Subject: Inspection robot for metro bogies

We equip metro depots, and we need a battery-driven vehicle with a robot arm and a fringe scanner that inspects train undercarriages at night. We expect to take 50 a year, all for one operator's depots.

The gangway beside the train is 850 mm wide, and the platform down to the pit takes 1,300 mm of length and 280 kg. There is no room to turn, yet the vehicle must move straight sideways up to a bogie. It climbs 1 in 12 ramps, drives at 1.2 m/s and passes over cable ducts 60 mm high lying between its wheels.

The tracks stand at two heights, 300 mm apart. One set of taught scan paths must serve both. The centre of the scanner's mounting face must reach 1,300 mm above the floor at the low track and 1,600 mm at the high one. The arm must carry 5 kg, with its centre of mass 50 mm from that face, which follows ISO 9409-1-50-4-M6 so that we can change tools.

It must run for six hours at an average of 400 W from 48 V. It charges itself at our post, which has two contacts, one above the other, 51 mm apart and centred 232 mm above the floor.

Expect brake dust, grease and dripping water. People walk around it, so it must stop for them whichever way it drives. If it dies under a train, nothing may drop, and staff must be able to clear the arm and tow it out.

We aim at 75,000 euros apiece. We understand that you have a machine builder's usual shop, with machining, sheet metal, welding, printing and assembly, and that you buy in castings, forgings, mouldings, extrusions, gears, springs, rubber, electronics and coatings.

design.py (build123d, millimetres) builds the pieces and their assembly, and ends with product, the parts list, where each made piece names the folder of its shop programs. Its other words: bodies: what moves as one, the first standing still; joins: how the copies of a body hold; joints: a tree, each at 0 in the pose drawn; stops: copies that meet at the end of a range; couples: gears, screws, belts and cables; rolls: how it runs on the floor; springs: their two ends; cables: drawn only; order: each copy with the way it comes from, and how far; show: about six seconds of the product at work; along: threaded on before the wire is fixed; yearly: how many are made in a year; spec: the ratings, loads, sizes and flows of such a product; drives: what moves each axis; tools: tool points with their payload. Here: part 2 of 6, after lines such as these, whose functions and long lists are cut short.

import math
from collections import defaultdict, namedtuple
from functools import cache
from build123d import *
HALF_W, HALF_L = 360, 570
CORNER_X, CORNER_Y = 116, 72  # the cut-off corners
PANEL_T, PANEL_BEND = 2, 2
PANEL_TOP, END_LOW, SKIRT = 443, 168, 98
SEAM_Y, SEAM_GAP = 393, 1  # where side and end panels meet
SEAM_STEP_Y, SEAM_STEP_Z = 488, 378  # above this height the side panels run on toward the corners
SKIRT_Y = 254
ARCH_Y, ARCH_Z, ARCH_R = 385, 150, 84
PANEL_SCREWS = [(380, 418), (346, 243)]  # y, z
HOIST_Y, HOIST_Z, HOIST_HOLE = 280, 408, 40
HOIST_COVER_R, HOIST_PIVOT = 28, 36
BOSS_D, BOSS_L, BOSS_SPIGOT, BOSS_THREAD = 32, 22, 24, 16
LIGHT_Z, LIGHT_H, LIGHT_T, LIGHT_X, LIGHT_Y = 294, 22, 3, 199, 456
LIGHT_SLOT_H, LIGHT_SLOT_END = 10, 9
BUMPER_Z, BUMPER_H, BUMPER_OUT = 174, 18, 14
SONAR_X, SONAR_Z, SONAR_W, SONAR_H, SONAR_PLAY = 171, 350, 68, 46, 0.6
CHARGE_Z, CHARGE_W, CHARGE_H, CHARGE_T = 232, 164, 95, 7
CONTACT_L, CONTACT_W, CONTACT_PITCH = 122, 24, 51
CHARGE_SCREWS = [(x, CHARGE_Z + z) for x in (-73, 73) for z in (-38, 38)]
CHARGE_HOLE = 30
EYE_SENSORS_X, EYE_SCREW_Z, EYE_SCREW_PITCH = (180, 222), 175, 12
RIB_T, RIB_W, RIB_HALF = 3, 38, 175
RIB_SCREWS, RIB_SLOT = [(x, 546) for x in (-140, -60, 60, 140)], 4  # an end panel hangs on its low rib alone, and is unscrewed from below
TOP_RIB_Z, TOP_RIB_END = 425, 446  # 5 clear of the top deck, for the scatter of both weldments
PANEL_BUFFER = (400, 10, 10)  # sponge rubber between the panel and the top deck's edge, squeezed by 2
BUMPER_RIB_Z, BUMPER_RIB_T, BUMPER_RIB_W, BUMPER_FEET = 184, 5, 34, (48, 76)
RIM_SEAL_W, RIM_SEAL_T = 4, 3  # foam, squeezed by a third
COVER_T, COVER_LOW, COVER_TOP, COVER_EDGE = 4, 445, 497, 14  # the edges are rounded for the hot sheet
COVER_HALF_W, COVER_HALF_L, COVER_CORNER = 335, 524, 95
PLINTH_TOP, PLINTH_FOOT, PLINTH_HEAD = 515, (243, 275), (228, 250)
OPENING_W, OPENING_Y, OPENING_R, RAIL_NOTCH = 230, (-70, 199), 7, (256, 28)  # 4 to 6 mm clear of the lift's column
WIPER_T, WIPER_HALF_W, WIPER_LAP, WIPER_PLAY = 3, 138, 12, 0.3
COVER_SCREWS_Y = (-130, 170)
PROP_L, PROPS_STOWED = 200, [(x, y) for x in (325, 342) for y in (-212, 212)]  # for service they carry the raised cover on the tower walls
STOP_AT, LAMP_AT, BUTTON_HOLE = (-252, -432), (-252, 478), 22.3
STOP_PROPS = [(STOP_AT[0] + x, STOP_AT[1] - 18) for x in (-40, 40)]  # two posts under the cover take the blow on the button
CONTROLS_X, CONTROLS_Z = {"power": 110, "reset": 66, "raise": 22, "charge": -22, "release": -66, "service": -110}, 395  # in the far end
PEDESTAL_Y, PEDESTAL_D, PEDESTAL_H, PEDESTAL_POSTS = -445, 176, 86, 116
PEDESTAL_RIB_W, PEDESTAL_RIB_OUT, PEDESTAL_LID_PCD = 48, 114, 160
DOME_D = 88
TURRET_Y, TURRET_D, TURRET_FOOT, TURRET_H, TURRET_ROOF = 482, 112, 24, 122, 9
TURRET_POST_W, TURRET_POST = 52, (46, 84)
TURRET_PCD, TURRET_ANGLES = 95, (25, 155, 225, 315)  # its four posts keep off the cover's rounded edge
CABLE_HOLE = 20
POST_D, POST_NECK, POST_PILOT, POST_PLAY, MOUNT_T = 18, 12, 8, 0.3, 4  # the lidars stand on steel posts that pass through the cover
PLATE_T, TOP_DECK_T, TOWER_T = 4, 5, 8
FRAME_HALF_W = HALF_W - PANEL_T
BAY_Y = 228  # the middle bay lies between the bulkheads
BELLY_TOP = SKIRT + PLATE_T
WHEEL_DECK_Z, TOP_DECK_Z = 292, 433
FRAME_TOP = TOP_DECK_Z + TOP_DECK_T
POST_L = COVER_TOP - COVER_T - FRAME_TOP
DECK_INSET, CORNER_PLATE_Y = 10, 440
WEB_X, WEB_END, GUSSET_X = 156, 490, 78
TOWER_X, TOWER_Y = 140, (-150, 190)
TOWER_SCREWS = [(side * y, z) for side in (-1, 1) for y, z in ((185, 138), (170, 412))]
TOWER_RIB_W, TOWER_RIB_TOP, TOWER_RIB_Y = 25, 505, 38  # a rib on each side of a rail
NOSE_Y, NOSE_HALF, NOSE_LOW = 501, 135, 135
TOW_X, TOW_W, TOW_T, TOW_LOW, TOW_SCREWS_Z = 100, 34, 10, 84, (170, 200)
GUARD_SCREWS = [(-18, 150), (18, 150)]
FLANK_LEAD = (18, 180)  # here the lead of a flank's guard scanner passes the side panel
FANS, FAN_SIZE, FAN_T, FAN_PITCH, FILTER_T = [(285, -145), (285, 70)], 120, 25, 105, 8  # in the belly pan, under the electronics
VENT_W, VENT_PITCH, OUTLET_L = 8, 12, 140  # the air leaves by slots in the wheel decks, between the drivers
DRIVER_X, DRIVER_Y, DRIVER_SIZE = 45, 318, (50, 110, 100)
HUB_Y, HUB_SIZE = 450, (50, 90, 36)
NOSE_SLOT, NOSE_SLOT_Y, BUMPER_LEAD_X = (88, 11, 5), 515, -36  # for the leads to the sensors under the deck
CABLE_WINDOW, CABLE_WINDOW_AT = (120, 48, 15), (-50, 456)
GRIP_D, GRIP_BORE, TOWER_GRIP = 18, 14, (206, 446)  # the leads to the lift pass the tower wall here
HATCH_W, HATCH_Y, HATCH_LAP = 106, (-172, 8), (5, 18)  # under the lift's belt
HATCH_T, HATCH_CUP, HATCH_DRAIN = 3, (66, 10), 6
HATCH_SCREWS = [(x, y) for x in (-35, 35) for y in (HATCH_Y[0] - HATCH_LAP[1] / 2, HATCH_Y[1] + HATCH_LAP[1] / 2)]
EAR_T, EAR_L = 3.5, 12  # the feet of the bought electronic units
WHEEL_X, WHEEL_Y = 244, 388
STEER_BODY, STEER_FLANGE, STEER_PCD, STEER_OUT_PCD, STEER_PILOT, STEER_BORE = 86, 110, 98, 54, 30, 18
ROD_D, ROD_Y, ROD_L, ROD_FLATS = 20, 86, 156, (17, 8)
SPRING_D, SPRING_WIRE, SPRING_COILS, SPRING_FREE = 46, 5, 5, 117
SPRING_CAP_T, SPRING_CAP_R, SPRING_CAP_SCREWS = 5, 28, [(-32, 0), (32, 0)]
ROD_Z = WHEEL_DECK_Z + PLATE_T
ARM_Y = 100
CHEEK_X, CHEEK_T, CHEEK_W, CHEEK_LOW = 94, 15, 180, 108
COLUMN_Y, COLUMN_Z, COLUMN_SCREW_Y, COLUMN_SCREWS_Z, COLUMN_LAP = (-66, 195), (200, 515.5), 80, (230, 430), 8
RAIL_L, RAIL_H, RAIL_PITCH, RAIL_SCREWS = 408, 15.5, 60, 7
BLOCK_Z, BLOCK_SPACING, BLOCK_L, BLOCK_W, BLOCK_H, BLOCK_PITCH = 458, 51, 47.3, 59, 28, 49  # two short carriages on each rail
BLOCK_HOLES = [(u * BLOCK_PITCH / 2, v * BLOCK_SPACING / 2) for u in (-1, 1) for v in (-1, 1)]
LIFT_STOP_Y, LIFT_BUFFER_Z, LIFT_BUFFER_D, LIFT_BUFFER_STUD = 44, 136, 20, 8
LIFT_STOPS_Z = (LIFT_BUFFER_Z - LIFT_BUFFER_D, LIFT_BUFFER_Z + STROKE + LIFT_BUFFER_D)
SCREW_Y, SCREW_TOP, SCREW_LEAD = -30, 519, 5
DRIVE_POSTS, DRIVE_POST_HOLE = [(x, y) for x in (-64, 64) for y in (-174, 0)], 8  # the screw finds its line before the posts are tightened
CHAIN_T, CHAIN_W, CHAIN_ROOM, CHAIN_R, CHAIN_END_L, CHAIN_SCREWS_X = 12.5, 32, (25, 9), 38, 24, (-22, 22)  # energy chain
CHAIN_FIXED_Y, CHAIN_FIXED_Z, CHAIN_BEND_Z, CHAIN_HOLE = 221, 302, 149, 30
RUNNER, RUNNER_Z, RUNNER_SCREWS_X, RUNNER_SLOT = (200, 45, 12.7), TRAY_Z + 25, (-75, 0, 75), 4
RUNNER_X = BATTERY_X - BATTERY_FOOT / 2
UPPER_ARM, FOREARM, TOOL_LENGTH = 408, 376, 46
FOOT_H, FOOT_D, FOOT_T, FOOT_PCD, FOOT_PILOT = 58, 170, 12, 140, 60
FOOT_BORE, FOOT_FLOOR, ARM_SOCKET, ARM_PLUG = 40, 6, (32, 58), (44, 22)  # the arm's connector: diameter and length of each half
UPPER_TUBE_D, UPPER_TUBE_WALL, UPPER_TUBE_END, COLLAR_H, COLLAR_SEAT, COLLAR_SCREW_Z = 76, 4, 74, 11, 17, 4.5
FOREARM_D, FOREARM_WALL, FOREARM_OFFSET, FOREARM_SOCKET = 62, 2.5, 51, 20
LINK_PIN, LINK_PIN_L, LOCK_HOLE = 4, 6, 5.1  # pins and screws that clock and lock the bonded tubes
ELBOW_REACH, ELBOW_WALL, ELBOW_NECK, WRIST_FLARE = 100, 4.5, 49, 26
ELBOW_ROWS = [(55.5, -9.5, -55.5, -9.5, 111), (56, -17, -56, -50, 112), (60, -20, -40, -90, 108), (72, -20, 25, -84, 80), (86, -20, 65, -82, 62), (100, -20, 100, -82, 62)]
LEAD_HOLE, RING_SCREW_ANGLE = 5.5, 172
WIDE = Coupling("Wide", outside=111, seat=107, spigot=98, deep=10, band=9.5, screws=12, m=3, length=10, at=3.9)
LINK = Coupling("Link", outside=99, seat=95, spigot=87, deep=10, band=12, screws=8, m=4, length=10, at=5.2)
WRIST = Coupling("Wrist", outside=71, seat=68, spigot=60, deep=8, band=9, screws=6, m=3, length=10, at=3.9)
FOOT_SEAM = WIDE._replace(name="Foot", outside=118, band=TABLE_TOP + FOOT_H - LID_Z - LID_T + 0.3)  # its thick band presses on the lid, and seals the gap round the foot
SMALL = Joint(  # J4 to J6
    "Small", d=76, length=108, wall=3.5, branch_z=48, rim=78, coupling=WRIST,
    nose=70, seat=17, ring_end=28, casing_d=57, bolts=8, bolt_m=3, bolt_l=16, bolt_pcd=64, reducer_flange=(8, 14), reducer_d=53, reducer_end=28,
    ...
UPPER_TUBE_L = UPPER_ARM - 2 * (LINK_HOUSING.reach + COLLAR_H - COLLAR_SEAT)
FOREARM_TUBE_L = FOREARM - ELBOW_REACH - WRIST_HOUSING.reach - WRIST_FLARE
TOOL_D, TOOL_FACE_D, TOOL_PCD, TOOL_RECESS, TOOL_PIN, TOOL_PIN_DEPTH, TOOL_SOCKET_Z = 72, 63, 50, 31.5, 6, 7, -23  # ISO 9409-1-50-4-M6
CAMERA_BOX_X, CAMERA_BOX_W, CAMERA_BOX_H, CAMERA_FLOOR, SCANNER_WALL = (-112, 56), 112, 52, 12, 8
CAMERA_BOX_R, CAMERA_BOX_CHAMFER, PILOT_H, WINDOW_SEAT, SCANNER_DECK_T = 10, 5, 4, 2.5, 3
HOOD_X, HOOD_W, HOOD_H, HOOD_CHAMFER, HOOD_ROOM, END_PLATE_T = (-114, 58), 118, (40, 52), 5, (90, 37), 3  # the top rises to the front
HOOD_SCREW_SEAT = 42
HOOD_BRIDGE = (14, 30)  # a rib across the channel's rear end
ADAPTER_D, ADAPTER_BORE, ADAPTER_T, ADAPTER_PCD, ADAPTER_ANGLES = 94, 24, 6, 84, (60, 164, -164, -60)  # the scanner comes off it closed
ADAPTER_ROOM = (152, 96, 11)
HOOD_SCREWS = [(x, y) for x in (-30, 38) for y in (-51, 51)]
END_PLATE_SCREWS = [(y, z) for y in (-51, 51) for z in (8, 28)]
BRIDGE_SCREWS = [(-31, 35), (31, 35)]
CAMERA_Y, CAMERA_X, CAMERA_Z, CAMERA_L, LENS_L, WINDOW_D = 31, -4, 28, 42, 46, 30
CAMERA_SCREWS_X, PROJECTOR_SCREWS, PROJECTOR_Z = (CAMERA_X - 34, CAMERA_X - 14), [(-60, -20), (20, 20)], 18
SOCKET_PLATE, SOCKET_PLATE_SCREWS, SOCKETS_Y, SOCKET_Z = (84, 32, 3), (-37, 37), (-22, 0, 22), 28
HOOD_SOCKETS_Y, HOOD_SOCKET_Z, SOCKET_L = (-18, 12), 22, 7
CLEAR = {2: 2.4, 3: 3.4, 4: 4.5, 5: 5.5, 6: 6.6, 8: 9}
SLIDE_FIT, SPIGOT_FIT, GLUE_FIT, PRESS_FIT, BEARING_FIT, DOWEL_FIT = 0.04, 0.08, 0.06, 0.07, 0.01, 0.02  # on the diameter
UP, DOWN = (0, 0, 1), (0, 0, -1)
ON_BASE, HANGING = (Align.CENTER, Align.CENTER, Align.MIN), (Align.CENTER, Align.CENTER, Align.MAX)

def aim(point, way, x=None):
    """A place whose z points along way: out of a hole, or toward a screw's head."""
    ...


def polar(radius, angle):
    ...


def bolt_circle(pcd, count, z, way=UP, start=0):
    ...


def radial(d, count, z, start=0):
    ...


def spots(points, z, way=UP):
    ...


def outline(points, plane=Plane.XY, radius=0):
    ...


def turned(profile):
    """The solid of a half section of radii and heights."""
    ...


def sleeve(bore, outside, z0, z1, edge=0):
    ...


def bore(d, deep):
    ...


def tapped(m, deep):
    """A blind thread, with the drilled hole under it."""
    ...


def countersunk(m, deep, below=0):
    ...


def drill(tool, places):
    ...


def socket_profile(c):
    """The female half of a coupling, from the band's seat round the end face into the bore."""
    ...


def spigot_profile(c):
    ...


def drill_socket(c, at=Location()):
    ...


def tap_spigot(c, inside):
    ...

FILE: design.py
# ================================================================ Arm: foot, links and tool flange
def arm_foot_profile():
    low = -FOOT_H
    return [(FOOT_BORE / 2, low - 3, 1), ((FOOT_PILOT - SLIDE_FIT) / 2, low - 3, 0.6), ((FOOT_PILOT - SLIDE_FIT) / 2, low), (FOOT_D / 2, low, 0.5), (FOOT_D / 2, low + FOOT_T, 1),
            (WIDE.outside / 2 - 1, low + FOOT_T, 3), (WIDE.outside / 2 - 1, -FOOT_SEAM.band), *socket_profile(FOOT_SEAM), (WIDE.spigot / 2 - 1, -WIDE.deep - 0.5),
            (WIDE.spigot / 2 - 1, low + FOOT_FLOOR, 3), (FOOT_BORE / 2, low + FOOT_FLOOR, 1)]


def foot_bolts(z):
    return bolt_circle(FOOT_PCD, 4, z, UP, 45)


def foot_pin(z):
    return bolt_circle(FOOT_PCD, 1, z, UP, 90)


def make_arm_foot():
    with BuildPart() as foot:
        revolve(outline(arm_foot_profile(), Plane.XZ), Axis.Z)
        drill(bore(CLEAR[8], FOOT_T), foot_bolts(FOOT_T - FOOT_H))
        drill(bore(TOOL_PIN + SLIDE_FIT, FOOT_T), foot_pin(FOOT_T - FOOT_H))
        drill_socket(WIDE)
    return foot.part


def make_connector_bush():
    return turned(sleeve(ARM_SOCKET[0] - 0.4, FOOT_BORE + 0.6, -FOOT_FLOOR - 3, 0, 0.5))


def make_arm_socket():
    r, length = ARM_SOCKET[0] / 2, ARM_SOCKET[1]
    return turned([(0, -length), (r - 3, -length), (r, 10 - length), (r, 8, 0.5), (0, 8)])


def make_arm_plug():
    """It ends the leads that hang from the base joint; its bayonet ring lies on the foot's floor."""
    r, length, nose = ARM_PLUG[0] / 2, ARM_PLUG[1], ARM_SOCKET[0] / 2
    return turned([(0, 8), (nose, 8), (nose, 0), (r, 0), (r, 14, 1), (nose - 1, 14), (nose - 4, length), (0, length)])


def arm_collar_profile():
    floor = COLLAR_H - COLLAR_SEAT
    return [(UPPER_TUBE_END / 2 - 3, -LINK.deep), *spigot_profile(LINK), (LINK.outside / 2, 0), (LINK.outside / 2, COLLAR_H - 2.5), (LINK.outside / 2 - 6, COLLAR_H),
            (UPPER_TUBE_END / 2, COLLAR_H, 0.4), (UPPER_TUBE_END / 2, floor), (UPPER_TUBE_END / 2 - 3, floor)]


def collar_set_screws(d):
    return radial(d, 8, COLLAR_SCREW_Z)


def make_arm_collar():
    with BuildPart() as collar:
        revolve(outline(arm_collar_profile(), Plane.XZ), Axis.Z)
        tap_spigot(LINK, UPPER_TUBE_END - 7)
        drill(bore(5, (LINK.outside - UPPER_TUBE_END) / 2 + 0.3), collar_set_screws(LINK.outside))
    return collar.part


def upper_arm_tube_profile():
    r, end, inside, seat = UPPER_TUBE_D / 2, (UPPER_TUBE_END - GLUE_FIT) / 2, UPPER_TUBE_D / 2 - UPPER_TUBE_WALL, COLLAR_SEAT + 0.3
    return [(inside, 0), (end, 0, 0.6), (end, seat), (r, seat), (r, UPPER_TUBE_L - seat), (end, UPPER_TUBE_L - seat), (end, UPPER_TUBE_L, 0.6), (inside, UPPER_TUBE_L)]


def upper_arm_locks():
    """Two of each collar's set screws go into these holes, which hold J2 and J3 parallel."""
    z = COLLAR_SCREW_Z + COLLAR_SEAT - COLLAR_H
    return radial(UPPER_TUBE_END, 2, z) + radial(UPPER_TUBE_END, 2, UPPER_TUBE_L - z)


def make_upper_arm_tube():
    with BuildPart() as tube:
        revolve(outline(upper_arm_tube_profile(), Plane.XZ), Axis.Z)
        drill(bore(LOCK_HOLE, UPPER_TUBE_WALL), upper_arm_locks())
    return tube.part


FOREARM_SEAT = FOREARM_D - 2 * FOREARM_WALL + 1  # the bored ends of the tube
ELBOW_END = aim((ELBOW_REACH, 0, -FOREARM_OFFSET), (1, 0, 0), UP)


def link_pins(d, z):
    """Two pins at each end of the forearm hold J3 and J4 parallel; they lie flush, under the paint."""
    return radial(d, 2, z, 90)


FOREARM_PINS = link_pins(FOREARM_D, FOREARM_SOCKET / 2) + link_pins(FOREARM_D, FOREARM_TUBE_L - FOREARM_SOCKET / 2)
ELBOW_PINS = [ELBOW_END * place for place in link_pins(FOREARM_SEAT, FOREARM_SOCKET / 2)]
FITTING_PINS = link_pins(FOREARM_SEAT, WRIST_FLARE + FOREARM_SOCKET / 2)


def elbow_body(wall):
    """The flowing bend between the joint's face and the forearm, that much under its skin: two halves, each of oval sections."""
    halves = []
    for way in (1, -1):
        net = []
        for x0, z0, x1, z1, width in ELBOW_ROWS:
            inner, outer, side = Vector(x0, 0, z0), Vector(x1, 0, z1), Vector(0, width / 2 - wall, 0)
            middle, bulge = (inner + outer) / 2, (inner - outer).normalized() * way * ((inner - outer).length - 2 * wall)
            net.append([middle + side, middle + side + bulge, middle - side + bulge, middle - side])
        halves.append(Face.make_bezier_surface(net, [[1, 1 / 3, 1 / 3, 1]] * len(net)))
    rims = [edge for half in halves for edge in half.edges()]
    ends = [Face(Wire(rims_at)) for rims_at in (ShapeList(rims).filter_by(lambda e: abs((e @ 0.3).Z - ELBOW_ROWS[0][1]) < 0.01), ShapeList(rims).filter_by(lambda e: abs((e @ 0.3).X - ELBOW_REACH) < 0.01))]
    return Solid(Shell(halves + ends)).fix()


def elbow_room(prints):
    neck, mouth = ELBOW_NECK / 2, WIDE.spigot / 2 - 2
    with BuildPart() as room:
        add(elbow_body(ELBOW_WALL))
        split(bisect_by=Plane.XY.offset(-WIDE.band - 2), keep=Keep.BOTTOM)
        split(bisect_by=Plane.YZ.offset(ELBOW_REACH - 5), keep=Keep.BOTTOM)
        add(turned(sleeve(0, 2 * mouth, -WIDE.band - 4, prints)))
        with Locations(ELBOW_END):
            add(turned(sleeve(0, 2 * neck, -8, FOREARM_SOCKET + prints)))
    return room.part


def make_elbow():
    with BuildPart() as elbow:
        add(elbow_body(0))
        add(turned(sleeve(0, WIDE.seat, -WIDE.band, 0)))
        with Locations(ELBOW_END):
            add(turned([(0, 0), ((FOREARM_SEAT - GLUE_FIT) / 2, 0), ((FOREARM_SEAT - GLUE_FIT) / 2, FOREARM_SOCKET, 0.6), (0, FOREARM_SOCKET)]))
        add(elbow_room(5), mode=Mode.SUBTRACT)
        add(turned([(0, -WIDE.deep - 0.5), (0, 0), (WIDE.spigot / 2 + 0.4, 0), (WIDE.spigot / 2, -0.4), (WIDE.spigot / 2, -WIDE.deep - 0.5)]), mode=Mode.SUBTRACT)
        drill_socket(WIDE)
        drill(bore(LINK_PIN - DOWEL_FIT, LINK_PIN_L), ELBOW_PINS)
    return elbow.part


def forearm_tube_profile():
    r, seat, inside, deep = FOREARM_D / 2, FOREARM_SEAT / 2, FOREARM_D / 2 - FOREARM_WALL, FOREARM_SOCKET + 1
    return [(seat, 0, 0.4), (r, 0), (r, FOREARM_TUBE_L), (seat, FOREARM_TUBE_L, 0.4), (seat, FOREARM_TUBE_L - deep), (inside, FOREARM_TUBE_L - deep), (inside, deep), (seat, deep)]


def make_forearm_tube():
    with BuildPart() as tube:
        revolve(outline(forearm_tube_profile(), Plane.XZ), Axis.Z)
        drill(bore(LINK_PIN - DOWEL_FIT, LINK_PIN_L), FOREARM_PINS)
    return tube.part


def wrist_fitting_profile():
    plug, end = (FOREARM_SEAT - GLUE_FIT) / 2, WRIST_FLARE + FOREARM_SOCKET
    return [(SMALL.dish / 2, -WRIST.deep), *spigot_profile(WRIST), (WRIST.seat / 2, 0), (WRIST.seat / 2, 0.5), (WRIST.outside / 2, 0.5), (WRIST.outside / 2, 3),
            (FOREARM_D / 2 + 1.5, WRIST_FLARE / 2), (FOREARM_D / 2, WRIST_FLARE), (plug, WRIST_FLARE), (plug, end, 0.6), (plug - 3, end), (plug - 3, 4), (SMALL.dish / 2, 2)]


def make_wrist_fitting():
    with BuildPart() as fitting:
        revolve(outline(wrist_fitting_profile(), Plane.XZ), Axis.Z)
        tap_spigot(WRIST, SMALL.dish)
        drill(bore(LINK_PIN - DOWEL_FIT, LINK_PIN_L), FITTING_PINS)
    return fitting.part


def tool_flange_profile():
    face, floor = -TOOL_LENGTH, 16 - TOOL_LENGTH
    return [(0, face + 6), (TOOL_RECESS / 2, face + 6), (TOOL_RECESS / 2, face, 0.4), (TOOL_FACE_D / 2, face, 0.4), (TOOL_FACE_D / 2, face + 6), (TOOL_D / 2, face + 6, 1.5),
            (TOOL_D / 2, -WRIST.band, 0.6), *socket_profile(WRIST), (WRIST.spigot / 2 - 0.5, -WRIST.deep - 0.5), (WRIST.spigot / 2 - 0.5, floor), (0, floor)]


TOOL_SOCKET, TOOL_BUTTON = radial(TOOL_D, 1, TOOL_SOCKET_Z, 180)[0], radial(TOOL_D, 1, TOOL_SOCKET_Z, 140)[0]


def make_tool_flange():
    with BuildPart() as flange:
        revolve(outline(tool_flange_profile(), Plane.XZ), Axis.Z)
        drill(tapped(6, 10), bolt_circle(TOOL_PCD, 4, -TOOL_LENGTH, DOWN, 45))
        drill(bore(TOOL_PIN - DOWEL_FIT, TOOL_PIN_DEPTH), bolt_circle(TOOL_PCD, 1, -TOOL_LENGTH, DOWN))
        drill(bore(8, 7), [TOOL_SOCKET, TOOL_BUTTON])  # M8 x 1
        drill_socket(WRIST)
    return flange.part


def make_socket(m, deep):
    """A round panel socket with its plug, screwed in from the front."""
    return turned([(0, -deep), (m / 2, -deep), (m / 2, 0), (m / 2 + 2, 0), (m / 2 + 2, 3), (m / 2, 3), (m / 2, 5), (m / 2 + 1.2, 5), (m / 2 + 1.2, 13, 0.6), (3, 14), (2.6, 19), (0, 19)])


def make_teach_button():
    return turned([(0, -7), (4, -7), (4, 0), (6, 0), (6, 2, 0.8), (4, 2), (4, 3, 0.5), (0, 3)])


# ================================================================ Scanner
def box_middle(span):
    return (span[0] + span[1]) / 2, span[1] - span[0]


def camera_screws(z, way):
    return spots([(x, y) for y in (-CAMERA_Y, CAMERA_Y) for x in CAMERA_SCREWS_X], z, way)


def socket_plate_screws(x):
    return [aim((x, y, SOCKET_Z), (-1, 0, 0)) for y in SOCKET_PLATE_SCREWS]


CAMERA_WINDOWS = [aim((CAMERA_BOX_X[1], y, CAMERA_Z), (1, 0, 0)) for y in (-CAMERA_Y, CAMERA_Y)]
CAMERA_ROOM = (CAMERA_BOX_X[1] - CAMERA_BOX_X[0] - 2 * SCANNER_WALL, CAMERA_BOX_W - 2 * SCANNER_WALL - 2, 9)
SIDE_RECESS, SOCKET_OPENING = (130, 22, 5, 1.5), (62, 20, 6)


def adapter_screws(z):
    return spots([polar(ADAPTER_PCD / 2, angle) for angle in ADAPTER_ANGLES], z, DOWN)


def adapter_pins(z, way):
    return bolt_circle(ADAPTER_PCD - 4, 2, z, way, 90)


def scanner_adapter_profile():
    pilot = (TOOL_RECESS - SLIDE_FIT) / 2
    return [(ADAPTER_BORE / 2, -PILOT_H), (pilot, -PILOT_H, 0.3), (pilot, 0), (ADAPTER_D / 2, 0, 0.5), (ADAPTER_D / 2, ADAPTER_T, 0.5), (ADAPTER_BORE / 2, ADAPTER_T)]


def make_scanner_adapter():
    with BuildPart() as adapter:  # ISO 9409-1-50-4-M6
        revolve(outline(scanner_adapter_profile(), Plane.XZ), Axis.Z)
        drill(countersunk(6, ADAPTER_T, 0.2), bolt_circle(TOOL_PCD, 4, ADAPTER_T, UP, 45))
        drill(bore(TOOL_PIN + SLIDE_FIT, ADAPTER_T), bolt_circle(TOOL_PCD, 1, ADAPTER_T))
        drill(bore(CLEAR[4], ADAPTER_T), adapter_screws(0))
        drill(bore(LINK_PIN - DOWEL_FIT, ADAPTER_T), adapter_pins(ADAPTER_T, UP))
    return adapter.part


def make_camera_housing():
    middle, length = box_middle(CAMERA_BOX_X)
    with BuildPart() as tub:
        with BuildSketch():
            with Locations((middle, 0)):
                RectangleRounded(length, CAMERA_BOX_W, CAMERA_BOX_R)
        extrude(amount=CAMERA_BOX_H)
        chamfer(tub.edges().group_by(Axis.Z)[0], CAMERA_BOX_CHAMFER)
        with BuildSketch():  # the adapter lies in this recess
            with Locations((middle, 0)):
                RectangleRounded(*ADAPTER_ROOM)
        extrude(amount=ADAPTER_T, mode=Mode.SUBTRACT)
        with BuildSketch(Plane.XY.offset(CAMERA_FLOOR)):
            with Locations((middle, 0)):
                RectangleRounded(*CAMERA_ROOM)
        extrude(amount=CAMERA_BOX_H, mode=Mode.SUBTRACT)
        for side in (-1, 1):  # a long recess in each flank
            with BuildSketch(Plane((middle, side * CAMERA_BOX_W / 2, CAMERA_Z), x_dir=(1, 0, 0), z_dir=(0, side, 0))):
                RectangleRounded(*SIDE_RECESS[:3])
            extrude(amount=-SIDE_RECESS[3], mode=Mode.SUBTRACT)
        with BuildSketch(Plane((CAMERA_BOX_X[0], 0, SOCKET_Z), x_dir=(0, 1, 0), z_dir=(1, 0, 0))):
            RectangleRounded(*SOCKET_OPENING)
        extrude(amount=SCANNER_WALL + 1, mode=Mode.SUBTRACT)
        drill(bore(WINDOW_D - 5, SCANNER_WALL + 4), CAMERA_WINDOWS)
        drill(bore(WINDOW_D, WINDOW_SEAT), CAMERA_WINDOWS)
        drill(bore(4, CAMERA_FLOOR - ADAPTER_T), adapter_screws(ADAPTER_T))
        drill(bore(LINK_PIN + SLIDE_FIT, CAMERA_FLOOR - ADAPTER_T), adapter_pins(ADAPTER_T, DOWN))
        drill(countersunk(3, CAMERA_FLOOR - ADAPTER_T), camera_screws(ADAPTER_T, DOWN))
        drill(tapped(4, 12), spots(HOOD_SCREWS, CAMERA_BOX_H))
        drill(bore(3, SCANNER_WALL + 1), socket_plate_screws(CAMERA_BOX_X[0]))
    return tub.part


def make_scanner_deck():
    middle, length = box_middle(HOOD_X)
    with BuildPart() as deck:
        with BuildSketch():
            with Locations((middle, 0)):
                RectangleRounded(length, CAMERA_BOX_W + 2, 3)
            with Locations((HOOD_X[0] + 26, 0)):
                Circle(8, mode=Mode.SUBTRACT)  # for the trigger lead
        extrude(amount=SCANNER_DECK_T)
        drill(bore(CLEAR[4], SCANNER_DECK_T), spots(HOOD_SCREWS, SCANNER_DECK_T))
        drill(countersunk(3, SCANNER_DECK_T), spots(PROJECTOR_SCREWS, 0, DOWN))
    return deck.part


def hood_section(high, more=0):
    half, top = HOOD_W / 2 + more, high + more
    return [(-half, 0), (half, 0), (half, top, HOOD_CHAMFER), (-half, top, HOOD_CHAMFER)]


def end_plate_holes(front):
    return END_PLATE_SCREWS + ([] if front else BRIDGE_SCREWS)


def end_plate_screws(x, way):
    return [aim((x, y, z), (way, 0, 0)) for y, z in end_plate_holes(way > 0)]


def hood_pocket():
    with BuildSketch() as plan:
        with Locations((HOOD_X[0] + HOOD_BRIDGE[0], 0)):
            RectangleRounded(185, HOOD_ROOM[0], 11, align=(Align.MIN, Align.CENTER))
    return plan.sketch


def make_projector_hood():
    with BuildPart() as hood:
        loft([outline(hood_section(high), Plane.YZ.offset(x)) for x, high in zip(HOOD_X, HOOD_H)], ruled=True)
        Box(400, HOOD_ROOM[0], HOOD_BRIDGE[1], align=ON_BASE, mode=Mode.SUBTRACT)
        extrude(hood_pocket(), amount=HOOD_ROOM[1], mode=Mode.SUBTRACT)
        drill(bore(CLEAR[4], HOOD_H[1]), spots(HOOD_SCREWS, HOOD_H[1]))
        drill(bore(8, HOOD_H[1] - HOOD_SCREW_SEAT), spots(HOOD_SCREWS, HOOD_H[1]))
        drill(tapped(4, 9), end_plate_screws(HOOD_X[0], -1) + end_plate_screws(HOOD_X[1], 1))
    return hood.part


def make_hood_plate(front):
    with BuildPart() as plate:
        extrude(outline(hood_section(HOOD_H[front], 2 if front else 0.5)), amount=END_PLATE_T, dir=UP)
        drill(bore(CLEAR[4], END_PLATE_T), spots(end_plate_holes(front), END_PLATE_T))
        if front:
            drill(bore(WINDOW_D - 5, END_PLATE_T), spots([(0, PROJECTOR_Z)], END_PLATE_T))
        else:
            drill(bore(8, END_PLATE_T), spots([(y, HOOD_SOCKET_Z) for y in HOOD_SOCKETS_Y], END_PLATE_T))  # M8 x 1
    return plate.part


def make_socket_plate():
    with BuildPart() as plate:
        with BuildSketch():
            RectangleRounded(*SOCKET_PLATE[:2], 8)
        extrude(amount=SOCKET_PLATE[2])
        drill(bore(CLEAR[3], SOCKET_PLATE[2]), spots([(y, 0) for y in SOCKET_PLATE_SCREWS], SOCKET_PLATE[2]))
        drill(bore(8, SOCKET_PLATE[2]), spots([(y, 0) for y in SOCKETS_Y], SOCKET_PLATE[2]))  # M8 x 1
    return plate.part


def make_window():
    return turned(sleeve(0, WINDOW_D - 0.2, 0, 2, 0.3))


CAMERA_FEET = spots([(x, 0) for x in CAMERA_SCREWS_X], CAMERA_FLOOR, DOWN)


def make_camera():
    with BuildPart() as camera:
        with Locations((CAMERA_X - CAMERA_L / 2, 0, CAMERA_FLOOR)):
            Box(CAMERA_L, 29, CAMERA_Z + 14.5 - CAMERA_FLOOR, align=ON_BASE)
        with Locations(aim((CAMERA_X, 0, CAMERA_Z), (1, 0, 0))):  # the lens
            add(turned([(0, 0), (12, 0), (12, 8), (14.5, 8), (14.5, 34), (13, 34), (13, LENS_L), (11, LENS_L), (11, LENS_L - 3), (0, LENS_L - 2)]))
        drill(bore(3, 6), CAMERA_FEET)
    return camera.part


def make_projector():
    with BuildPart() as engine:
        with Locations((-22, 0, 0)):
            Box(100, 70, 33, align=ON_BASE)
        with Locations((-42, 0, 33)):
            with GridLocations(1, 8, 1, 8):
                Box(56, 4, 16, mode=Mode.SUBTRACT)  # cooling fins
        with Locations(aim((28, 0, PROJECTOR_Z), (1, 0, 0))):
            add(turned([(0, 0), (13, 0), (13, 24), (11, 24), (11, 22), (0, 23)]))
        drill(bore(3, 7), spots(PROJECTOR_SCREWS, 0, DOWN))
    return engine.part


# ================================================================ Frame
def window(x0, y0, x1, y1, radius=15):
    with Locations(((x0 + x1) / 2, (y0 + y1) / 2)):
        RectangleRounded(abs(x1 - x0), abs(y1 - y0), radius, mode=Mode.SUBTRACT)


def holes(d, points):
    with Locations(*points):
        Circle(d / 2, mode=Mode.SUBTRACT)


def opening(size, at):
    with Locations(at):
        RectangleRounded(*size, mode=Mode.SUBTRACT)


def mirrored(half):
    """An outline that is the same on both sides of x = 0."""
    return half + [(-p[0], *p[1:]) for p in reversed(half)]


FAN_SCREWS = [(u * FAN_PITCH / 2, v * FAN_PITCH / 2) for u in (-1, 1) for v in (-1, 1)]


def make_belly_pan():
    with BuildPart() as pan:
        with BuildSketch():
            Rectangle(2 * FRAME_HALF_W, 2 * BAY_Y)
            holes(DRIVE_POST_HOLE, DRIVE_POSTS)
            window(-HATCH_W / 2, HATCH_Y[0], HATCH_W / 2, HATCH_Y[1], 8)
            holes(4, HATCH_SCREWS + PROPS_STOWED)
            for x, y in FANS:  # the air inlets
                holes(CLEAR[4], [(x + u, y + v) for u, v in FAN_SCREWS])
                for v in range(-4 * VENT_PITCH, 5 * VENT_PITCH, VENT_PITCH):
                    with Locations((x, y + v)):
                        SlotOverall(2 * round(math.sqrt((FAN_SIZE / 2 - 4) ** 2 - v ** 2)), VENT_W, mode=Mode.SUBTRACT)
            holes(8, [(x, 190) for x in (0, 250)])  # drains
        extrude(amount=PLATE_T)
    return pan.part


def make_belt_hatch():
    middle, length = box_middle(HATCH_Y)
    with BuildPart() as hatch:
        with BuildSketch():
            with Locations((0, middle)):
                RectangleRounded(HATCH_W + 2 * HATCH_LAP[0], length + 2 * HATCH_LAP[1], 8)
            holes(CLEAR[4], HATCH_SCREWS)
        extrude(amount=HATCH_T)
        with Locations((0, SCREW_Y, 0)):  # a cup for the screw's brake
            add(turned([(0, 0), (HATCH_CUP[0] / 2 + HATCH_T, 0), (HATCH_CUP[0] / 2 + HATCH_T, -HATCH_CUP[1], 3), (0, -HATCH_CUP[1])]))
        drill(bore(*HATCH_CUP), [Pos(0, SCREW_Y, HATCH_T)])
        drill(bore(HATCH_DRAIN, HATCH_CUP[1]), within(Pos(0, SCREW_Y, 0), bolt_circle(HATCH_CUP[0] - HATCH_DRAIN - 2, 4, 0)))  # its drains
    return hatch.part


def make_edge_strip(size, plate):
    """The rubber lining of an opening that cables cross."""
    length, width, radius = size
    with BuildPart() as lining:
        for more, z, high in ((2, -1.5, 1.5), (0, 0, plate), (2, plate, 1.5)):
            with BuildSketch(Plane.XY.offset(z)):
                RectangleRounded(length + 2 * more, width + 2 * more, radius + more)
                RectangleRounded(length - 4, width - 4, radius - 2, mode=Mode.SUBTRACT)
            extrude(amount=high)
    return lining.part


def make_cable_grip():
    return turned(sleeve(GRIP_BORE, GRIP_D + 1, -TOWER_T, 0, 0.5))


BULKHEAD_SCREWS = [(x, CHAIN_FIXED_Z + CHAIN_END_L / 2) for x in CHAIN_SCREWS_X]
RUNNER_SCREWS = [(RUNNER_X + x, RUNNER_Z) for x in RUNNER_SCREWS_X]


def make_bulkhead():
    with BuildPart() as wall:
        with BuildSketch():
            add(outline(mirrored([(FRAME_HALF_W, SKIRT), (FRAME_HALF_W, FRAME_TOP)])))
            window(-120, 335, 120, 412)
            for side in (-1, 1):
                window(side * 170, 315, side * 335, 412)
            holes(4, BULKHEAD_SCREWS)
            with Locations(*RUNNER_SCREWS):  # the runners are levelled in these slots
                SlotCenterToCenter(RUNNER_SLOT, CLEAR[4], rotation=90, mode=Mode.SUBTRACT)
        extrude(amount=PLATE_T)
    return wall.part


TOWER_TOP = PLINTH_TOP - COVER_T

def make_tower_wall():
    with BuildPart() as wall:
        with BuildSketch():
            add(outline([(-BAY_Y, BELLY_TOP), (BAY_Y, BELLY_TOP), (BAY_Y, FRAME_TOP), (TOWER_Y[1], TOWER_TOP), (TOWER_Y[0], TOWER_TOP), (-BAY_Y, FRAME_TOP)]))
            window(-150, 150, 15, 395, 25)
            window(ARM_Y - 26, 150, ARM_Y + 26, 380, 25)
            opening(CABLE_WINDOW, CABLE_WINDOW_AT)
            holes(GRIP_D, [TOWER_GRIP])
            holes(CLEAR[6], [(ARM_Y + u, BLOCK_Z + v) for u, v in BLOCK_HOLES])
            holes(5, TOWER_SCREWS)
            holes(6, [(LIFT_STOP_Y, z) for z in LIFT_STOPS_Z])
        extrude(amount=TOWER_T)
        drill(tapped(4, 10), [aim((y, TOWER_TOP, TOWER_T / 2), (0, 1, 0)) for y in COVER_SCREWS_Y])
    return wall.part


def make_tower_rib():
    with BuildPart() as rib:
        extrude(outline([(0, BELLY_TOP), (TOWER_RIB_W, BELLY_TOP), (TOWER_RIB_W, TOWER_RIB_TOP, 10), (0, TOWER_RIB_TOP)]), amount=TOWER_T, dir=UP)
    return rib.part


SKIN = [(HALF_W, SEAM_Y + SEAM_GAP / 2), (HALF_W, HALF_L - CORNER_Y), (HALF_W - CORNER_X, HALF_L), (0, HALF_L)]  # half an end panel, from above


def inset(line, by):
    """A line of straights that runs anticlockwise, moved inward."""
    normals = [Vector(a[1] - b[1], b[0] - a[0]).normalized() for a, b in zip(line, line[1:])]
    shifts = [normals[0], *((a + b) / (1 + a.dot(b)) for a, b in zip(normals, normals[1:])), normals[-1]]
    return [(p[0] + by * s.X, p[1] + by * s.Y) for p, s in zip(line, shifts)]


def deck_outline():
    edge = FRAME_HALF_W - PLATE_T
    return mirrored([(edge, BAY_Y + PLATE_T), (edge, CORNER_PLATE_Y), (HALF_W - DECK_INSET, CORNER_PLATE_Y + 6), *inset(SKIN, DECK_INSET)[1:3]])


STEER_AXES = [(-WHEEL_X, WHEEL_Y), (WHEEL_X, WHEEL_Y)]
RODS = [(x, y + side * ROD_Y) for x, y in STEER_AXES for side in (-1, 1)]


def unit_ears(length):
    return [(0, side * (length + EAR_L) / 2) for side in (-1, 1)]


DRIVER_SCREWS = [(x, DRIVER_Y + v) for x in (-DRIVER_X, DRIVER_X) for _, v in unit_ears(DRIVER_SIZE[1])]
HUB_SCREWS = [(v, HUB_Y) for _, v in unit_ears(HUB_SIZE[1])]


def make_wheel_deck():
    with BuildPart() as deck:
        with BuildSketch():
            add(outline(deck_outline()))
            holes(STEER_BODY + 6, STEER_AXES)
            holes(CLEAR[8], RODS)
            holes(5, RIB_SCREWS)
            holes(CLEAR[4], DRIVER_SCREWS + HUB_SCREWS)
            with Locations(*[(x, DRIVER_Y) for x in (-VENT_PITCH, 0, VENT_PITCH)]):  # the air outlet
                SlotOverall(OUTLET_L, VENT_W, rotation=90, mode=Mode.SUBTRACT)
            opening(NOSE_SLOT, (0, NOSE_SLOT_Y))
        extrude(amount=PLATE_T)
    return deck.part


def lidar_posts(pcd, y=0):
    return [(x, y + v) for x, v in (polar(pcd / 2, 45 + 90 * k) for k in range(4))]


def turret_posts(y=0):
    return [(x, y + v) for x, v in (polar(TURRET_PCD / 2, angle) for angle in TURRET_ANGLES)]


TOP_DECK_SCREWS = [(-x, -y) for x, y in STOP_PROPS] + [(x + u, y + v) for x, y in RODS for u, v in SPRING_CAP_SCREWS]
POST_SEATS = lidar_posts(PEDESTAL_POSTS, -PEDESTAL_Y) + turret_posts(TURRET_Y)


def make_top_deck():
    with BuildPart() as deck:
        with BuildSketch():
            add(outline(deck_outline()))
            holes(STEER_FLANGE + 4, STEER_AXES)
            holes(SPRING_D + 2, RODS)
            holes(POST_PILOT + POST_PLAY, POST_SEATS)
            holes(5, TOP_DECK_SCREWS)
            window(-150, 246, 150, 392)
            window(-20, 425, 20, 505)
        extrude(amount=TOP_DECK_T)
    return deck.part


POST_TOP = POST_L + COVER_T + MOUNT_T


def lidar_post_profile():
    """The cover rests on the first shoulder, a lidar's mount on the second, and the screw clamps steel."""
    pilot, neck = POST_PILOT / 2, POST_L + COVER_T
    return [(0, 1 - TOP_DECK_T), (pilot, 1 - TOP_DECK_T, 0.5), (pilot, 0), (POST_D / 2, 0), (POST_D / 2, POST_L, 0.5), (POST_NECK / 2, POST_L), (POST_NECK / 2, neck, 0.3), (pilot, neck),
            (pilot, POST_TOP, 0.3), (0, POST_TOP)]


def make_lidar_post():
    with BuildPart() as post:
        revolve(outline(lidar_post_profile(), Plane.XZ), Axis.Z)
        drill(tapped(5, 13), [Pos(0, 0, POST_TOP)])
    return post.part


def make_deck_web():
    """It makes one beam of the two decks, which carries the springs' thrust to the bulkhead."""
    with BuildPart() as web:
        with BuildSketch():
            add(outline([(BAY_Y + PLATE_T, ROD_Z), (WEB_END, ROD_Z), (WEB_END, TOP_DECK_Z), (BAY_Y + PLATE_T, TOP_DECK_Z)]))
            window(240, 345, 296, 400, 8)
            window(330, 328, 455, 400)
        extrude(amount=PLATE_T)
    return web.part


def make_tow_gusset():
    with BuildPart() as gusset:
        extrude(outline([(BAY_Y + PLATE_T, WHEEL_DECK_Z - 42), (NOSE_Y - 30, NOSE_LOW + 5), (NOSE_Y, NOSE_LOW + 5), (NOSE_Y, WHEEL_DECK_Z), (BAY_Y + PLATE_T, WHEEL_DECK_Z)]), amount=PLATE_T, dir=UP)
    return gusset.part


def make_corner_plate():
    low = ARCH_Z + ARCH_R + 1
    with BuildPart() as plate:
        with BuildSketch():
            add(outline([(BAY_Y + PLATE_T, low - 6), (ARCH_Y - 30, low - 6), (ARCH_Y, low + 6), (CORNER_PLATE_Y, low + 6), (CORNER_PLATE_Y, FRAME_TOP), (BAY_Y + PLATE_T, FRAME_TOP)]))
            holes(4, PANEL_SCREWS + [(HOIST_Y + side * HOIST_PIVOT, HOIST_Z) for side in (-1, 1)])
            holes(BOSS_SPIGOT + 0.3, [(HOIST_Y, HOIST_Z)])
        extrude(amount=PLATE_T)
    return plate.part


def make_nose_plate():
    with BuildPart() as plate:
        with BuildSketch():
            add(outline(mirrored([(NOSE_HALF, NOSE_LOW, 20), (NOSE_HALF, WHEEL_DECK_Z)])))
            window(-60, 190, 60, 268)
            holes(CLEAR[8], [(TOW_X, z) for z in TOW_SCREWS_Z])
            holes(CLEAR[4], GUARD_SCREWS)
        extrude(amount=PLATE_T)
    return plate.part


def lifting_boss_profile():
    return [(BOSS_THREAD / 2, -BOSS_L), (BOSS_D / 2, -BOSS_L, 1), (BOSS_D / 2, 0), (BOSS_SPIGOT / 2, 0), (BOSS_SPIGOT / 2, PLATE_T, 2), (BOSS_THREAD / 2, PLATE_T)]


def make_lifting_boss():
    with BuildPart() as boss:  # M16, for an eye bolt; its chamfer takes the weld, which is dressed flush
        revolve(outline(lifting_boss_profile(), Plane.XZ), Axis.Z)
    return boss.part


def make_tow_eye():
    top = TOW_SCREWS_Z[1] + TOW_W / 2
    with BuildPart() as eye:
        with BuildSketch():
            with Locations((0, (top + TOW_LOW) / 2)):
                SlotOverall(top - TOW_LOW, TOW_W, rotation=90)
            with Locations((0, TOW_LOW + 36)):
                SlotOverall(54, TOW_W - 18, rotation=90, mode=Mode.SUBTRACT)
            holes(CLEAR[8], [(0, z) for z in TOW_SCREWS_Z])
        extrude(amount=TOW_T)
    return eye.part


# ================================================================ Panels and what they carry
def arch_tangent():
    """Where the straight from the skirt's corner runs into the wheel arch."""
    reach = math.dist((SKIRT_Y, SKIRT), (ARCH_Y, ARCH_Z))
    angle = math.degrees(math.atan2(SKIRT - ARCH_Z, SKIRT_Y - ARCH_Y) - math.acos(ARCH_R / reach))
    return tuple(a + b for a, b in zip((ARCH_Y, ARCH_Z), polar(ARCH_R, angle)))


HOIST_PIVOTS = [(side * HOIST_Y - HOIST_PIVOT, HOIST_Z) for side in (-1, 1)]


def make_side_panel():
    end, ear, step = SEAM_Y - SEAM_GAP / 2, SEAM_STEP_Y - SEAM_GAP / 2, SEAM_STEP_Z + SEAM_GAP / 2
    with BuildPart() as panel:
        with BuildSketch():
            add(outline(mirrored([(SKIRT_Y, SKIRT), arch_tangent(), (end, arch_tangent()[1]), (end, step), (ear, step), (ear, PANEL_TOP)])))
            holes(2 * ARCH_R, [(-ARCH_Y, ARCH_Z), (ARCH_Y, ARCH_Z)])
            holes(CLEAR[4] + 0.5, [(side * y, z) for side in (-1, 1) for y, z in PANEL_SCREWS])
            holes(HOIST_HOLE, [(-HOIST_Y, HOIST_Z), (HOIST_Y, HOIST_Z)])
            holes(CLEAR[4], HOIST_PIVOTS + GUARD_SCREWS)
            holes(LEAD_HOLE, [FLANK_LEAD])
        extrude(amount=PANEL_T)
    return panel.part


def make_lifting_cover():
    turn = math.degrees(math.acos((HOIST_COVER_R - 7) / HOIST_PIVOT))
    (x0, y0), (x1, y1) = polar(HOIST_COVER_R, turn), polar(7, turn)
    with BuildPart() as cover:
        with BuildSketch():
            with BuildLine():
                ThreePointArc((x0, y0), (-HOIST_COVER_R, 0), (x0, -y0))
                Line((x0, -y0), (HOIST_PIVOT + x1, -y1))
                ThreePointArc((HOIST_PIVOT + x1, -y1), (HOIST_PIVOT + 7, 0), (HOIST_PIVOT + x1, y1))
                Line((HOIST_PIVOT + x1, y1), (x0, y0))
            make_face()
            holes(CLEAR[4], [(HOIST_PIVOT, 0)])
        extrude(amount=PANEL_T)
    return cover.part


def strip(line, outer, inner, z, ends=0):
    """The plan of a strip that follows the panels' skin between two depths, round at the bends; ends bevels its outer face."""
    outside, inside = inset(line, outer), inset(line, inner)
    for end, next_ in ((0, 1), (-1, -2)):
        share = ends / math.dist(outside[end], outside[next_])
        outside[end] = tuple(a + (b - a) * share for a, b in zip(outside[end], outside[next_]))
    with BuildSketch() as plan:
        add(outline(outside + inside[::-1]))
        for points, depth in ((outside, outer), (inside, inner)):
            if depth < PANEL_BEND + PANEL_T:
                fillet([v for v in plan.vertices() if any(math.dist((v.X, v.Y), p) < 0.01 for p in points[1:-1])], PANEL_BEND + PANEL_T - depth)
    return Pos(0, 0, z) * plan.sketch


END_SKIN = mirrored(SKIN[:3])
LIGHT_LINE = [(HALF_W, LIGHT_Y), *SKIN[1:3], (LIGHT_X, HALF_L)]


def end_panel_holes(charging):
    """Round holes in the middle face: diameter, x, z."""
    own = [(CHARGE_HOLE, 0, CHARGE_Z), *((CLEAR[4], x, z) for x, z in CHARGE_SCREWS)] if charging else [(BUTTON_HOLE, x, CONTROLS_Z) for x in CONTROLS_X.values()]
    return [(LEAD_HOLE, BUMPER_LEAD_X, BUMPER_Z), *own]


def eye_sensor_screws():
    return [aim((x + u * EYE_SCREW_PITCH / 2, HALF_L, EYE_SCREW_Z), (0, 1, 0)) for x in EYE_SENSORS_X for u in (-1, 1)]


def make_end_panel(charging):
    with BuildPart() as panel:
        extrude(strip(END_SKIN, 0, PANEL_T, END_LOW), amount=PANEL_TOP - END_LOW, dir=UP)
        with BuildSketch(Plane.YZ):
            with Locations((ARCH_Y, ARCH_Z)):
                Circle(ARCH_R)
            with Locations((SEAM_STEP_Y + SEAM_GAP / 2, SEAM_STEP_Z - SEAM_GAP / 2)):
                Rectangle(SEAM_STEP_Y, PANEL_TOP, align=(Align.MAX, Align.MIN))
        extrude(amount=HALF_W + 1, both=True, mode=Mode.SUBTRACT)
        for side in (-1, 1):  # slots behind the corner lights
            for (x0, y0), (x1, y1) in zip(LIGHT_LINE, LIGHT_LINE[1:]):
                with BuildSketch(Plane((side * (x0 + x1) / 2, (y0 + y1) / 2, LIGHT_Z), x_dir=(side * (x1 - x0), y1 - y0, 0), z_dir=(side * (y1 - y0), x0 - x1, 0))):
                    SlotOverall(math.dist((x0, y0), (x1, y1)) - 2 * LIGHT_SLOT_END, LIGHT_SLOT_H)
                extrude(amount=-PANEL_T, mode=Mode.SUBTRACT)
        with Locations(*[(x, HALF_L, SONAR_Z) for x in (-SONAR_X, SONAR_X)]):
            Box(SONAR_W + SONAR_PLAY, 10, SONAR_H + SONAR_PLAY, mode=Mode.SUBTRACT)
        for d, x, z in end_panel_holes(charging):
            drill(bore(d, PANEL_T), [aim((x, HALF_L, z), (0, 1, 0))])
        if charging:
            drill(countersunk(3, PANEL_T), eye_sensor_screws())
    return panel.part


def make_top_rib():
    line = mirrored([(HALF_W, TOP_RIB_END), *SKIN[1:3]])
    with BuildPart() as rib:
        extrude(strip(line, PANEL_T, PANEL_T + RIB_W, 0), amount=RIB_T, dir=UP)
    return rib.part


def make_panel_buffer():
    with BuildPart() as buffer:
        Box(*PANEL_BUFFER, align=(Align.CENTER, Align.MAX, Align.CENTER))
    return buffer.part


def make_low_rib():
    with BuildPart() as rib:
        with BuildSketch():
            add(outline(mirrored([(RIB_HALF, HALF_L - PANEL_T - RIB_W, 6), (RIB_HALF, HALF_L - PANEL_T)])))
            with Locations(*RIB_SCREWS):
                SlotCenterToCenter(RIB_SLOT, CLEAR[5] + 1, rotation=90, mode=Mode.SUBTRACT)
        extrude(amount=RIB_T)
    return rib.part


DOCKING_LEADS = [(x, HALF_L - 13) for x in EYE_SENSORS_X]


def make_bumper_rib():
    """It backs the bumper from corner to corner, and stands with two feet against the frame's nose plate."""
    line, nose = [*SKIN[1:3], (0, HALF_L)], NOSE_Y + PLATE_T
    line[0] = tuple(a + (b - a) * 0.06 for a, b in zip(*line[:2]))
    outer, inner = inset(line, PANEL_T), inset(line, PANEL_T + BUMPER_RIB_W)
    foot = [(BUMPER_FEET[0], inner[2][1]), (BUMPER_FEET[0], nose), (BUMPER_FEET[1], nose), (BUMPER_FEET[1], inner[2][1])]
    with BuildPart() as rib:
        with BuildSketch():
            add(outline(mirrored([*foot, inner[1], inner[0], outer[0], (*outer[1], 1.5)])))
            holes(LEAD_HOLE, DOCKING_LEADS)
            holes(12, RIB_SCREWS)  # for the screwdriver
        extrude(amount=BUMPER_RIB_T)
    return rib.part


def make_light_lens():
    with BuildPart() as lens:
        extrude(strip(LIGHT_LINE, -LIGHT_T, 0, 0, ends=1.5), amount=LIGHT_H / 2, both=True)
    return lens.part


def make_led_strip():
    with BuildPart() as leds:
        extrude(strip(LIGHT_LINE, PANEL_T, PANEL_T + 1.8, 0), amount=8, both=True)
    return leds.part


def make_bumper():
    corner = inset([SKIN[2], SKIN[1]], 0)
    start = tuple(a + (b - a) * 0.04 for a, b in zip(corner[1], corner[0]))
    with BuildPart() as edge:
        extrude(strip(mirrored([start, SKIN[2]]), -BUMPER_OUT, 0, 0), amount=BUMPER_H / 2, both=True)
        front = [e for e in edge.edges() if abs(e.center().Z) > BUMPER_H / 2 - 0.1 and e.center().Y > HALF_L + BUMPER_OUT / 2 + 2 - max(abs(e.center().X) - SKIN[2][0], 0) * CORNER_Y / CORNER_X
                 and abs(e.center().X) < HALF_W - 10]
        fillet(front, BUMPER_H / 2 - 1)
    return edge.part


def make_sonar():
    with BuildPart() as sensor:
        with Locations((0, 0, -PANEL_T)):
            Box(SONAR_W, SONAR_H, PANEL_T + 1, align=ON_BASE)
        with Locations((0, 0, -PANEL_T - 10)):
            Box(SONAR_W + 12, SONAR_H + 12, 10, align=ON_BASE)
        drill(bore(26, 0.8), spots([(-16, 0), (16, 0)], 1))  # the two transducers
    return sensor.part


CHARGE_HOLES = spots([(x, z - CHARGE_Z) for x, z in CHARGE_SCREWS], 0, DOWN)
CONTACTS = [(0, -CONTACT_PITCH / 2), (0, CONTACT_PITCH / 2)]


def make_charging_plate():
    with BuildPart() as plate:
        with BuildSketch():
            RectangleRounded(CHARGE_W, CHARGE_H, 4)
        extrude(amount=CHARGE_T)
        chamfer(plate.edges().group_by(Axis.Z)[-1], 1.5)
        with BuildSketch(Plane.XY.offset(2)):
            with Locations(*CONTACTS):
                SlotOverall(CONTACT_L + 4, CONTACT_W + 4)
        extrude(amount=CHARGE_T, mode=Mode.SUBTRACT)
        add(bore(CHARGE_HOLE - 2, 14))  # terminal boss
        drill(bore(4, 6), CHARGE_HOLES)
    return plate.part


def make_charging_contact():
    with BuildPart() as bar:
        with BuildSketch():
            SlotOverall(CONTACT_L, CONTACT_W)
        extrude(amount=4)
        chamfer(bar.edges().group_by(Axis.Z)[-1], 1)
    return bar.part


EYE_HOLES = spots([(-EYE_SCREW_PITCH / 2, 0), (EYE_SCREW_PITCH / 2, 0)], 0)


def make_eye_sensor():
    with BuildPart() as sensor:
        with Locations((0, -19, -11)):
            Box(26, 50, 22)
        chamfer(sensor.edges().filter_by(Axis.Y), 1.5)
        drill(bore(14, 1.5), spots([(0, -30)], 0))
        drill(bore(3, 6), EYE_HOLES)
    return sensor.part


GUARD_HOLES = [aim((x, -25, z), (0, -1, 0)) for x, z in GUARD_SCREWS]


def make_guard_scanner():
    with BuildPart() as body:
        with Locations((0, 0, 118)):
            Box(56, 50, 45, align=ON_BASE)
        fillet(body.edges().filter_by(Axis.Z), 4)
        with BuildSketch(Plane.XZ.offset(-25)):  # the window of its status lights
            with Locations((0, 132)):
                SlotOverall(34, 5)
        extrude(amount=0.6, mode=Mode.SUBTRACT)
        drill(bore(4, 8), GUARD_HOLES)
    return body.part


def make_guard_window():
    return turned([(0, 94), (22, 94), (24, 118), (0, 118)])


def make_guard_cap():
    return turned([(0, 80), (23, 80, 3), (23, 94), (0, 94)])


# ================================================================ Top cover and what stands on it
def octagon(half_w, half_l, corner):
    x, y = corner
    return mirrored([(half_w - x, -half_l), (half_w, y - half_l), (half_w, half_l - y), (half_w - x, half_l)])


def cover_plan(z):
    """The cover's outer outline at a height on its slopes."""
    share = (z - COVER_LOW) / (COVER_TOP - COVER_LOW)
    half_w, half_l, corner = (a + (b - a) * share for a, b in ((HALF_W, COVER_HALF_W), (HALF_L, COVER_HALF_L), (CORNER_X, COVER_CORNER)))
    return octagon(half_w, half_l, (corner, corner * CORNER_Y / CORNER_X))


@cache
def cover_body(wall):
    """The cover's bulk, that much under its skin, run on below its rim."""
    with BuildPart() as body:
        loft([outline(cover_plan(z), Plane.XY.offset(z)) for z in (COVER_LOW - 20, COVER_TOP)], ruled=True)
        loft([outline(mirrored([(w, -l), (w, l)]), Plane.XY.offset(z)) for (w, l), z in ((PLINTH_FOOT, COVER_TOP), (PLINTH_HEAD, PLINTH_TOP))], ruled=True)
        if wall:
            offset(amount=-wall, kind=Kind.INTERSECTION)
        deck = body.faces().filter_by(Plane.XY).sort_by(Axis.Z)[1]
        fillet([e for e in body.edges() if e.center().Z > COVER_LOW and e not in deck.inner_wires()[0].edges()], COVER_EDGE - wall)
    return body.part


COVER_SCREWS = [(side * (TOWER_X + TOWER_T / 2), y) for side in (-1, 1) for y in COVER_SCREWS_Y]
LIDAR_POSTS = lidar_posts(PEDESTAL_POSTS, PEDESTAL_Y) + turret_posts(TURRET_Y)


def lift_opening():
    middle, length = box_middle(OPENING_Y)
    with BuildSketch() as plan:
        for y, size in ((middle, (OPENING_W, length)), (ARM_Y, RAIL_NOTCH)):
            with Locations((0, y)):
                RectangleRounded(*size, OPENING_R)
    return plan.sketch


def make_top_cover():
    with BuildPart() as cover:
        add(cover_body(0))
        add(cover_body(COVER_T), mode=Mode.SUBTRACT)
        split(bisect_by=Plane.XY.offset(COVER_LOW), keep=Keep.TOP)
        extrude(Pos(0, 0, PLINTH_TOP) * lift_opening(), amount=COVER_T, dir=DOWN, mode=Mode.SUBTRACT)
        drill(countersunk(4, COVER_T), spots(COVER_SCREWS, PLINTH_TOP))
        drill(bore(POST_NECK + 1, COVER_T), spots(LIDAR_POSTS, COVER_TOP))
        drill(bore(BUTTON_HOLE, COVER_T), spots([STOP_AT, LAMP_AT], COVER_TOP))
        drill(bore(CABLE_HOLE, COVER_T), spots([(0, PEDESTAL_Y), (0, TURRET_Y)], COVER_TOP))
    return cover.part


def make_rim_seal():
    with BuildPart() as seal:
        with BuildSketch():
            add(outline(cover_plan(COVER_LOW), radius=COVER_EDGE))
            add(outline(mirrored(inset(cover_plan(COVER_LOW)[-1:] + cover_plan(COVER_LOW)[:5], RIM_SEAL_W)[1:5]), radius=COVER_EDGE - RIM_SEAL_W), mode=Mode.SUBTRACT)
        extrude(amount=-RIM_SEAL_T)
    return seal.part


def column_side(play):
    """The right side of the column between its two covers: cheek and rail."""
    face, rail = CHEEK_X + CHEEK_T + play, CHEEK_X + CHEEK_T + RAIL_H + play
    return [(face, ARM_Y - 10 - play), (rail, ARM_Y - 10 - play), (rail, ARM_Y + 10 + play), (face, ARM_Y + 10 + play)]


def make_column_wiper():
    """Felt under the cover, which closes the gap round the column; it is notched for the screw heads."""
    side, face, head = COLUMN_HALF + WIPER_PLAY, CHEEK_X + CHEEK_T + WIPER_PLAY, COLUMN_HALF + 2.5
    edge, notch = COLUMN_SCREW_Y - COLUMN_LAP - WIPER_PLAY, COLUMN_SCREW_Y + 4.5
    front = [(side, COLUMN_Y[0] - WIPER_PLAY, 2), (side, ARM_Y - notch), (head, ARM_Y - notch), (head, ARM_Y - edge), (face, ARM_Y - edge)]
    back = [(face, ARM_Y + edge), (head, ARM_Y + edge), (head, ARM_Y + notch), (side, ARM_Y + notch), (side, COLUMN_Y[1] + WIPER_PLAY, 2)]
    with BuildPart() as wiper:
        with BuildSketch():
            add(outline(mirrored([(WIPER_HALF_W, OPENING_Y[0] - WIPER_LAP), (WIPER_HALF_W, OPENING_Y[1] + WIPER_LAP)]), radius=8))
            add(outline(mirrored(front + column_side(WIPER_PLAY) + back)), mode=Mode.SUBTRACT)
        extrude(amount=WIPER_T)
    return wiper.part


def cover_shadow(y):
    """The cover's bulk under a turret that stands at y, with a little air over the slope."""
    side = math.copysign(1, y)
    with BuildPart() as bulk:
        extrude(outline([(-200 * side, 0), (side * (COVER_HALF_L + 0.6) - y, 0), (side * (HALF_L + 0.6) - y, COVER_LOW - COVER_TOP), (-200 * side, COVER_LOW - COVER_TOP)], Plane.YZ), amount=150, both=True)
    return bulk.part


def make_pedestal():
    r, low = PEDESTAL_D / 2, COVER_LOW - COVER_TOP + 4
    with BuildPart() as pedestal:
        add(turned(sleeve(0, PEDESTAL_D, low, PEDESTAL_H)))
        with BuildSketch(Plane.XY.offset(low)):  # the rib toward the end
            with Locations((0, -PEDESTAL_RIB_OUT / 2)):
                RectangleRounded(PEDESTAL_RIB_W, PEDESTAL_RIB_OUT, 3)
        extrude(amount=PEDESTAL_H - low)
        add(cover_shadow(PEDESTAL_Y), mode=Mode.SUBTRACT)
        with BuildSketch(Plane.XY.offset(MOUNT_T)):
            Circle(r - 3)
            with Locations((0, -PEDESTAL_RIB_OUT / 2)):
                Rectangle(PEDESTAL_RIB_W - 6, PEDESTAL_RIB_OUT - 6)
            with PolarLocations(PEDESTAL_LID_PCD / 2 + 2, 4, start_angle=45):
                SlotOverall(14, 10, mode=Mode.SUBTRACT)
        extrude(amount=PEDESTAL_H, mode=Mode.SUBTRACT)
        drill(bore(2.3, 10), bolt_circle(PEDESTAL_LID_PCD, 4, PEDESTAL_H, UP, 45))
        drill(bore(POST_PILOT + POST_PLAY, MOUNT_T), spots(lidar_posts(PEDESTAL_POSTS), MOUNT_T))
        drill(bore(CABLE_HOLE, MOUNT_T), [Pos(0, 0, MOUNT_T)])
    return pedestal.part


def make_pedestal_lid():
    with BuildPart() as lid:
        with BuildSketch():
            Circle(PEDESTAL_D / 2)
            with Locations((0, -PEDESTAL_RIB_OUT / 2)):
                RectangleRounded(PEDESTAL_RIB_W, PEDESTAL_RIB_OUT, 3)
            holes(DOME_D + 1, [(0, 0)])
            holes(CLEAR[3], lidar_posts(PEDESTAL_LID_PCD))
        extrude(amount=RIB_T)
    return lid.part


DOME_BODY_H = PEDESTAL_H - MOUNT_T - 2


def make_dome_lidar():
    with BuildPart() as body:
        add(turned([(0, 0), (48, 0), (48, DOME_BODY_H, 2), (0, DOME_BODY_H)]))
        with BuildSketch():
            with PolarLocations(PEDESTAL_POSTS / 2 - 8, 4, start_angle=45):
                SlotOverall(30, 14)
            holes(CLEAR[5], lidar_posts(PEDESTAL_POSTS))
        extrude(amount=4)
    return body.part


def make_dome_window():
    with BuildPart() as dome:
        Sphere(DOME_D / 2)
        split(bisect_by=Plane.XY)
    return dome.part


def turret_plan():
    with BuildSketch() as plan:
        Circle(TURRET_D / 2)
        with Locations((0, -TURRET_POST[1] / 2)):
            RectangleRounded(TURRET_POST_W, TURRET_POST[1], 4)
    return plan.sketch


ROOF_SCREWS = [(x, -sum(TURRET_POST) / 2) for x in (-19, 19)]
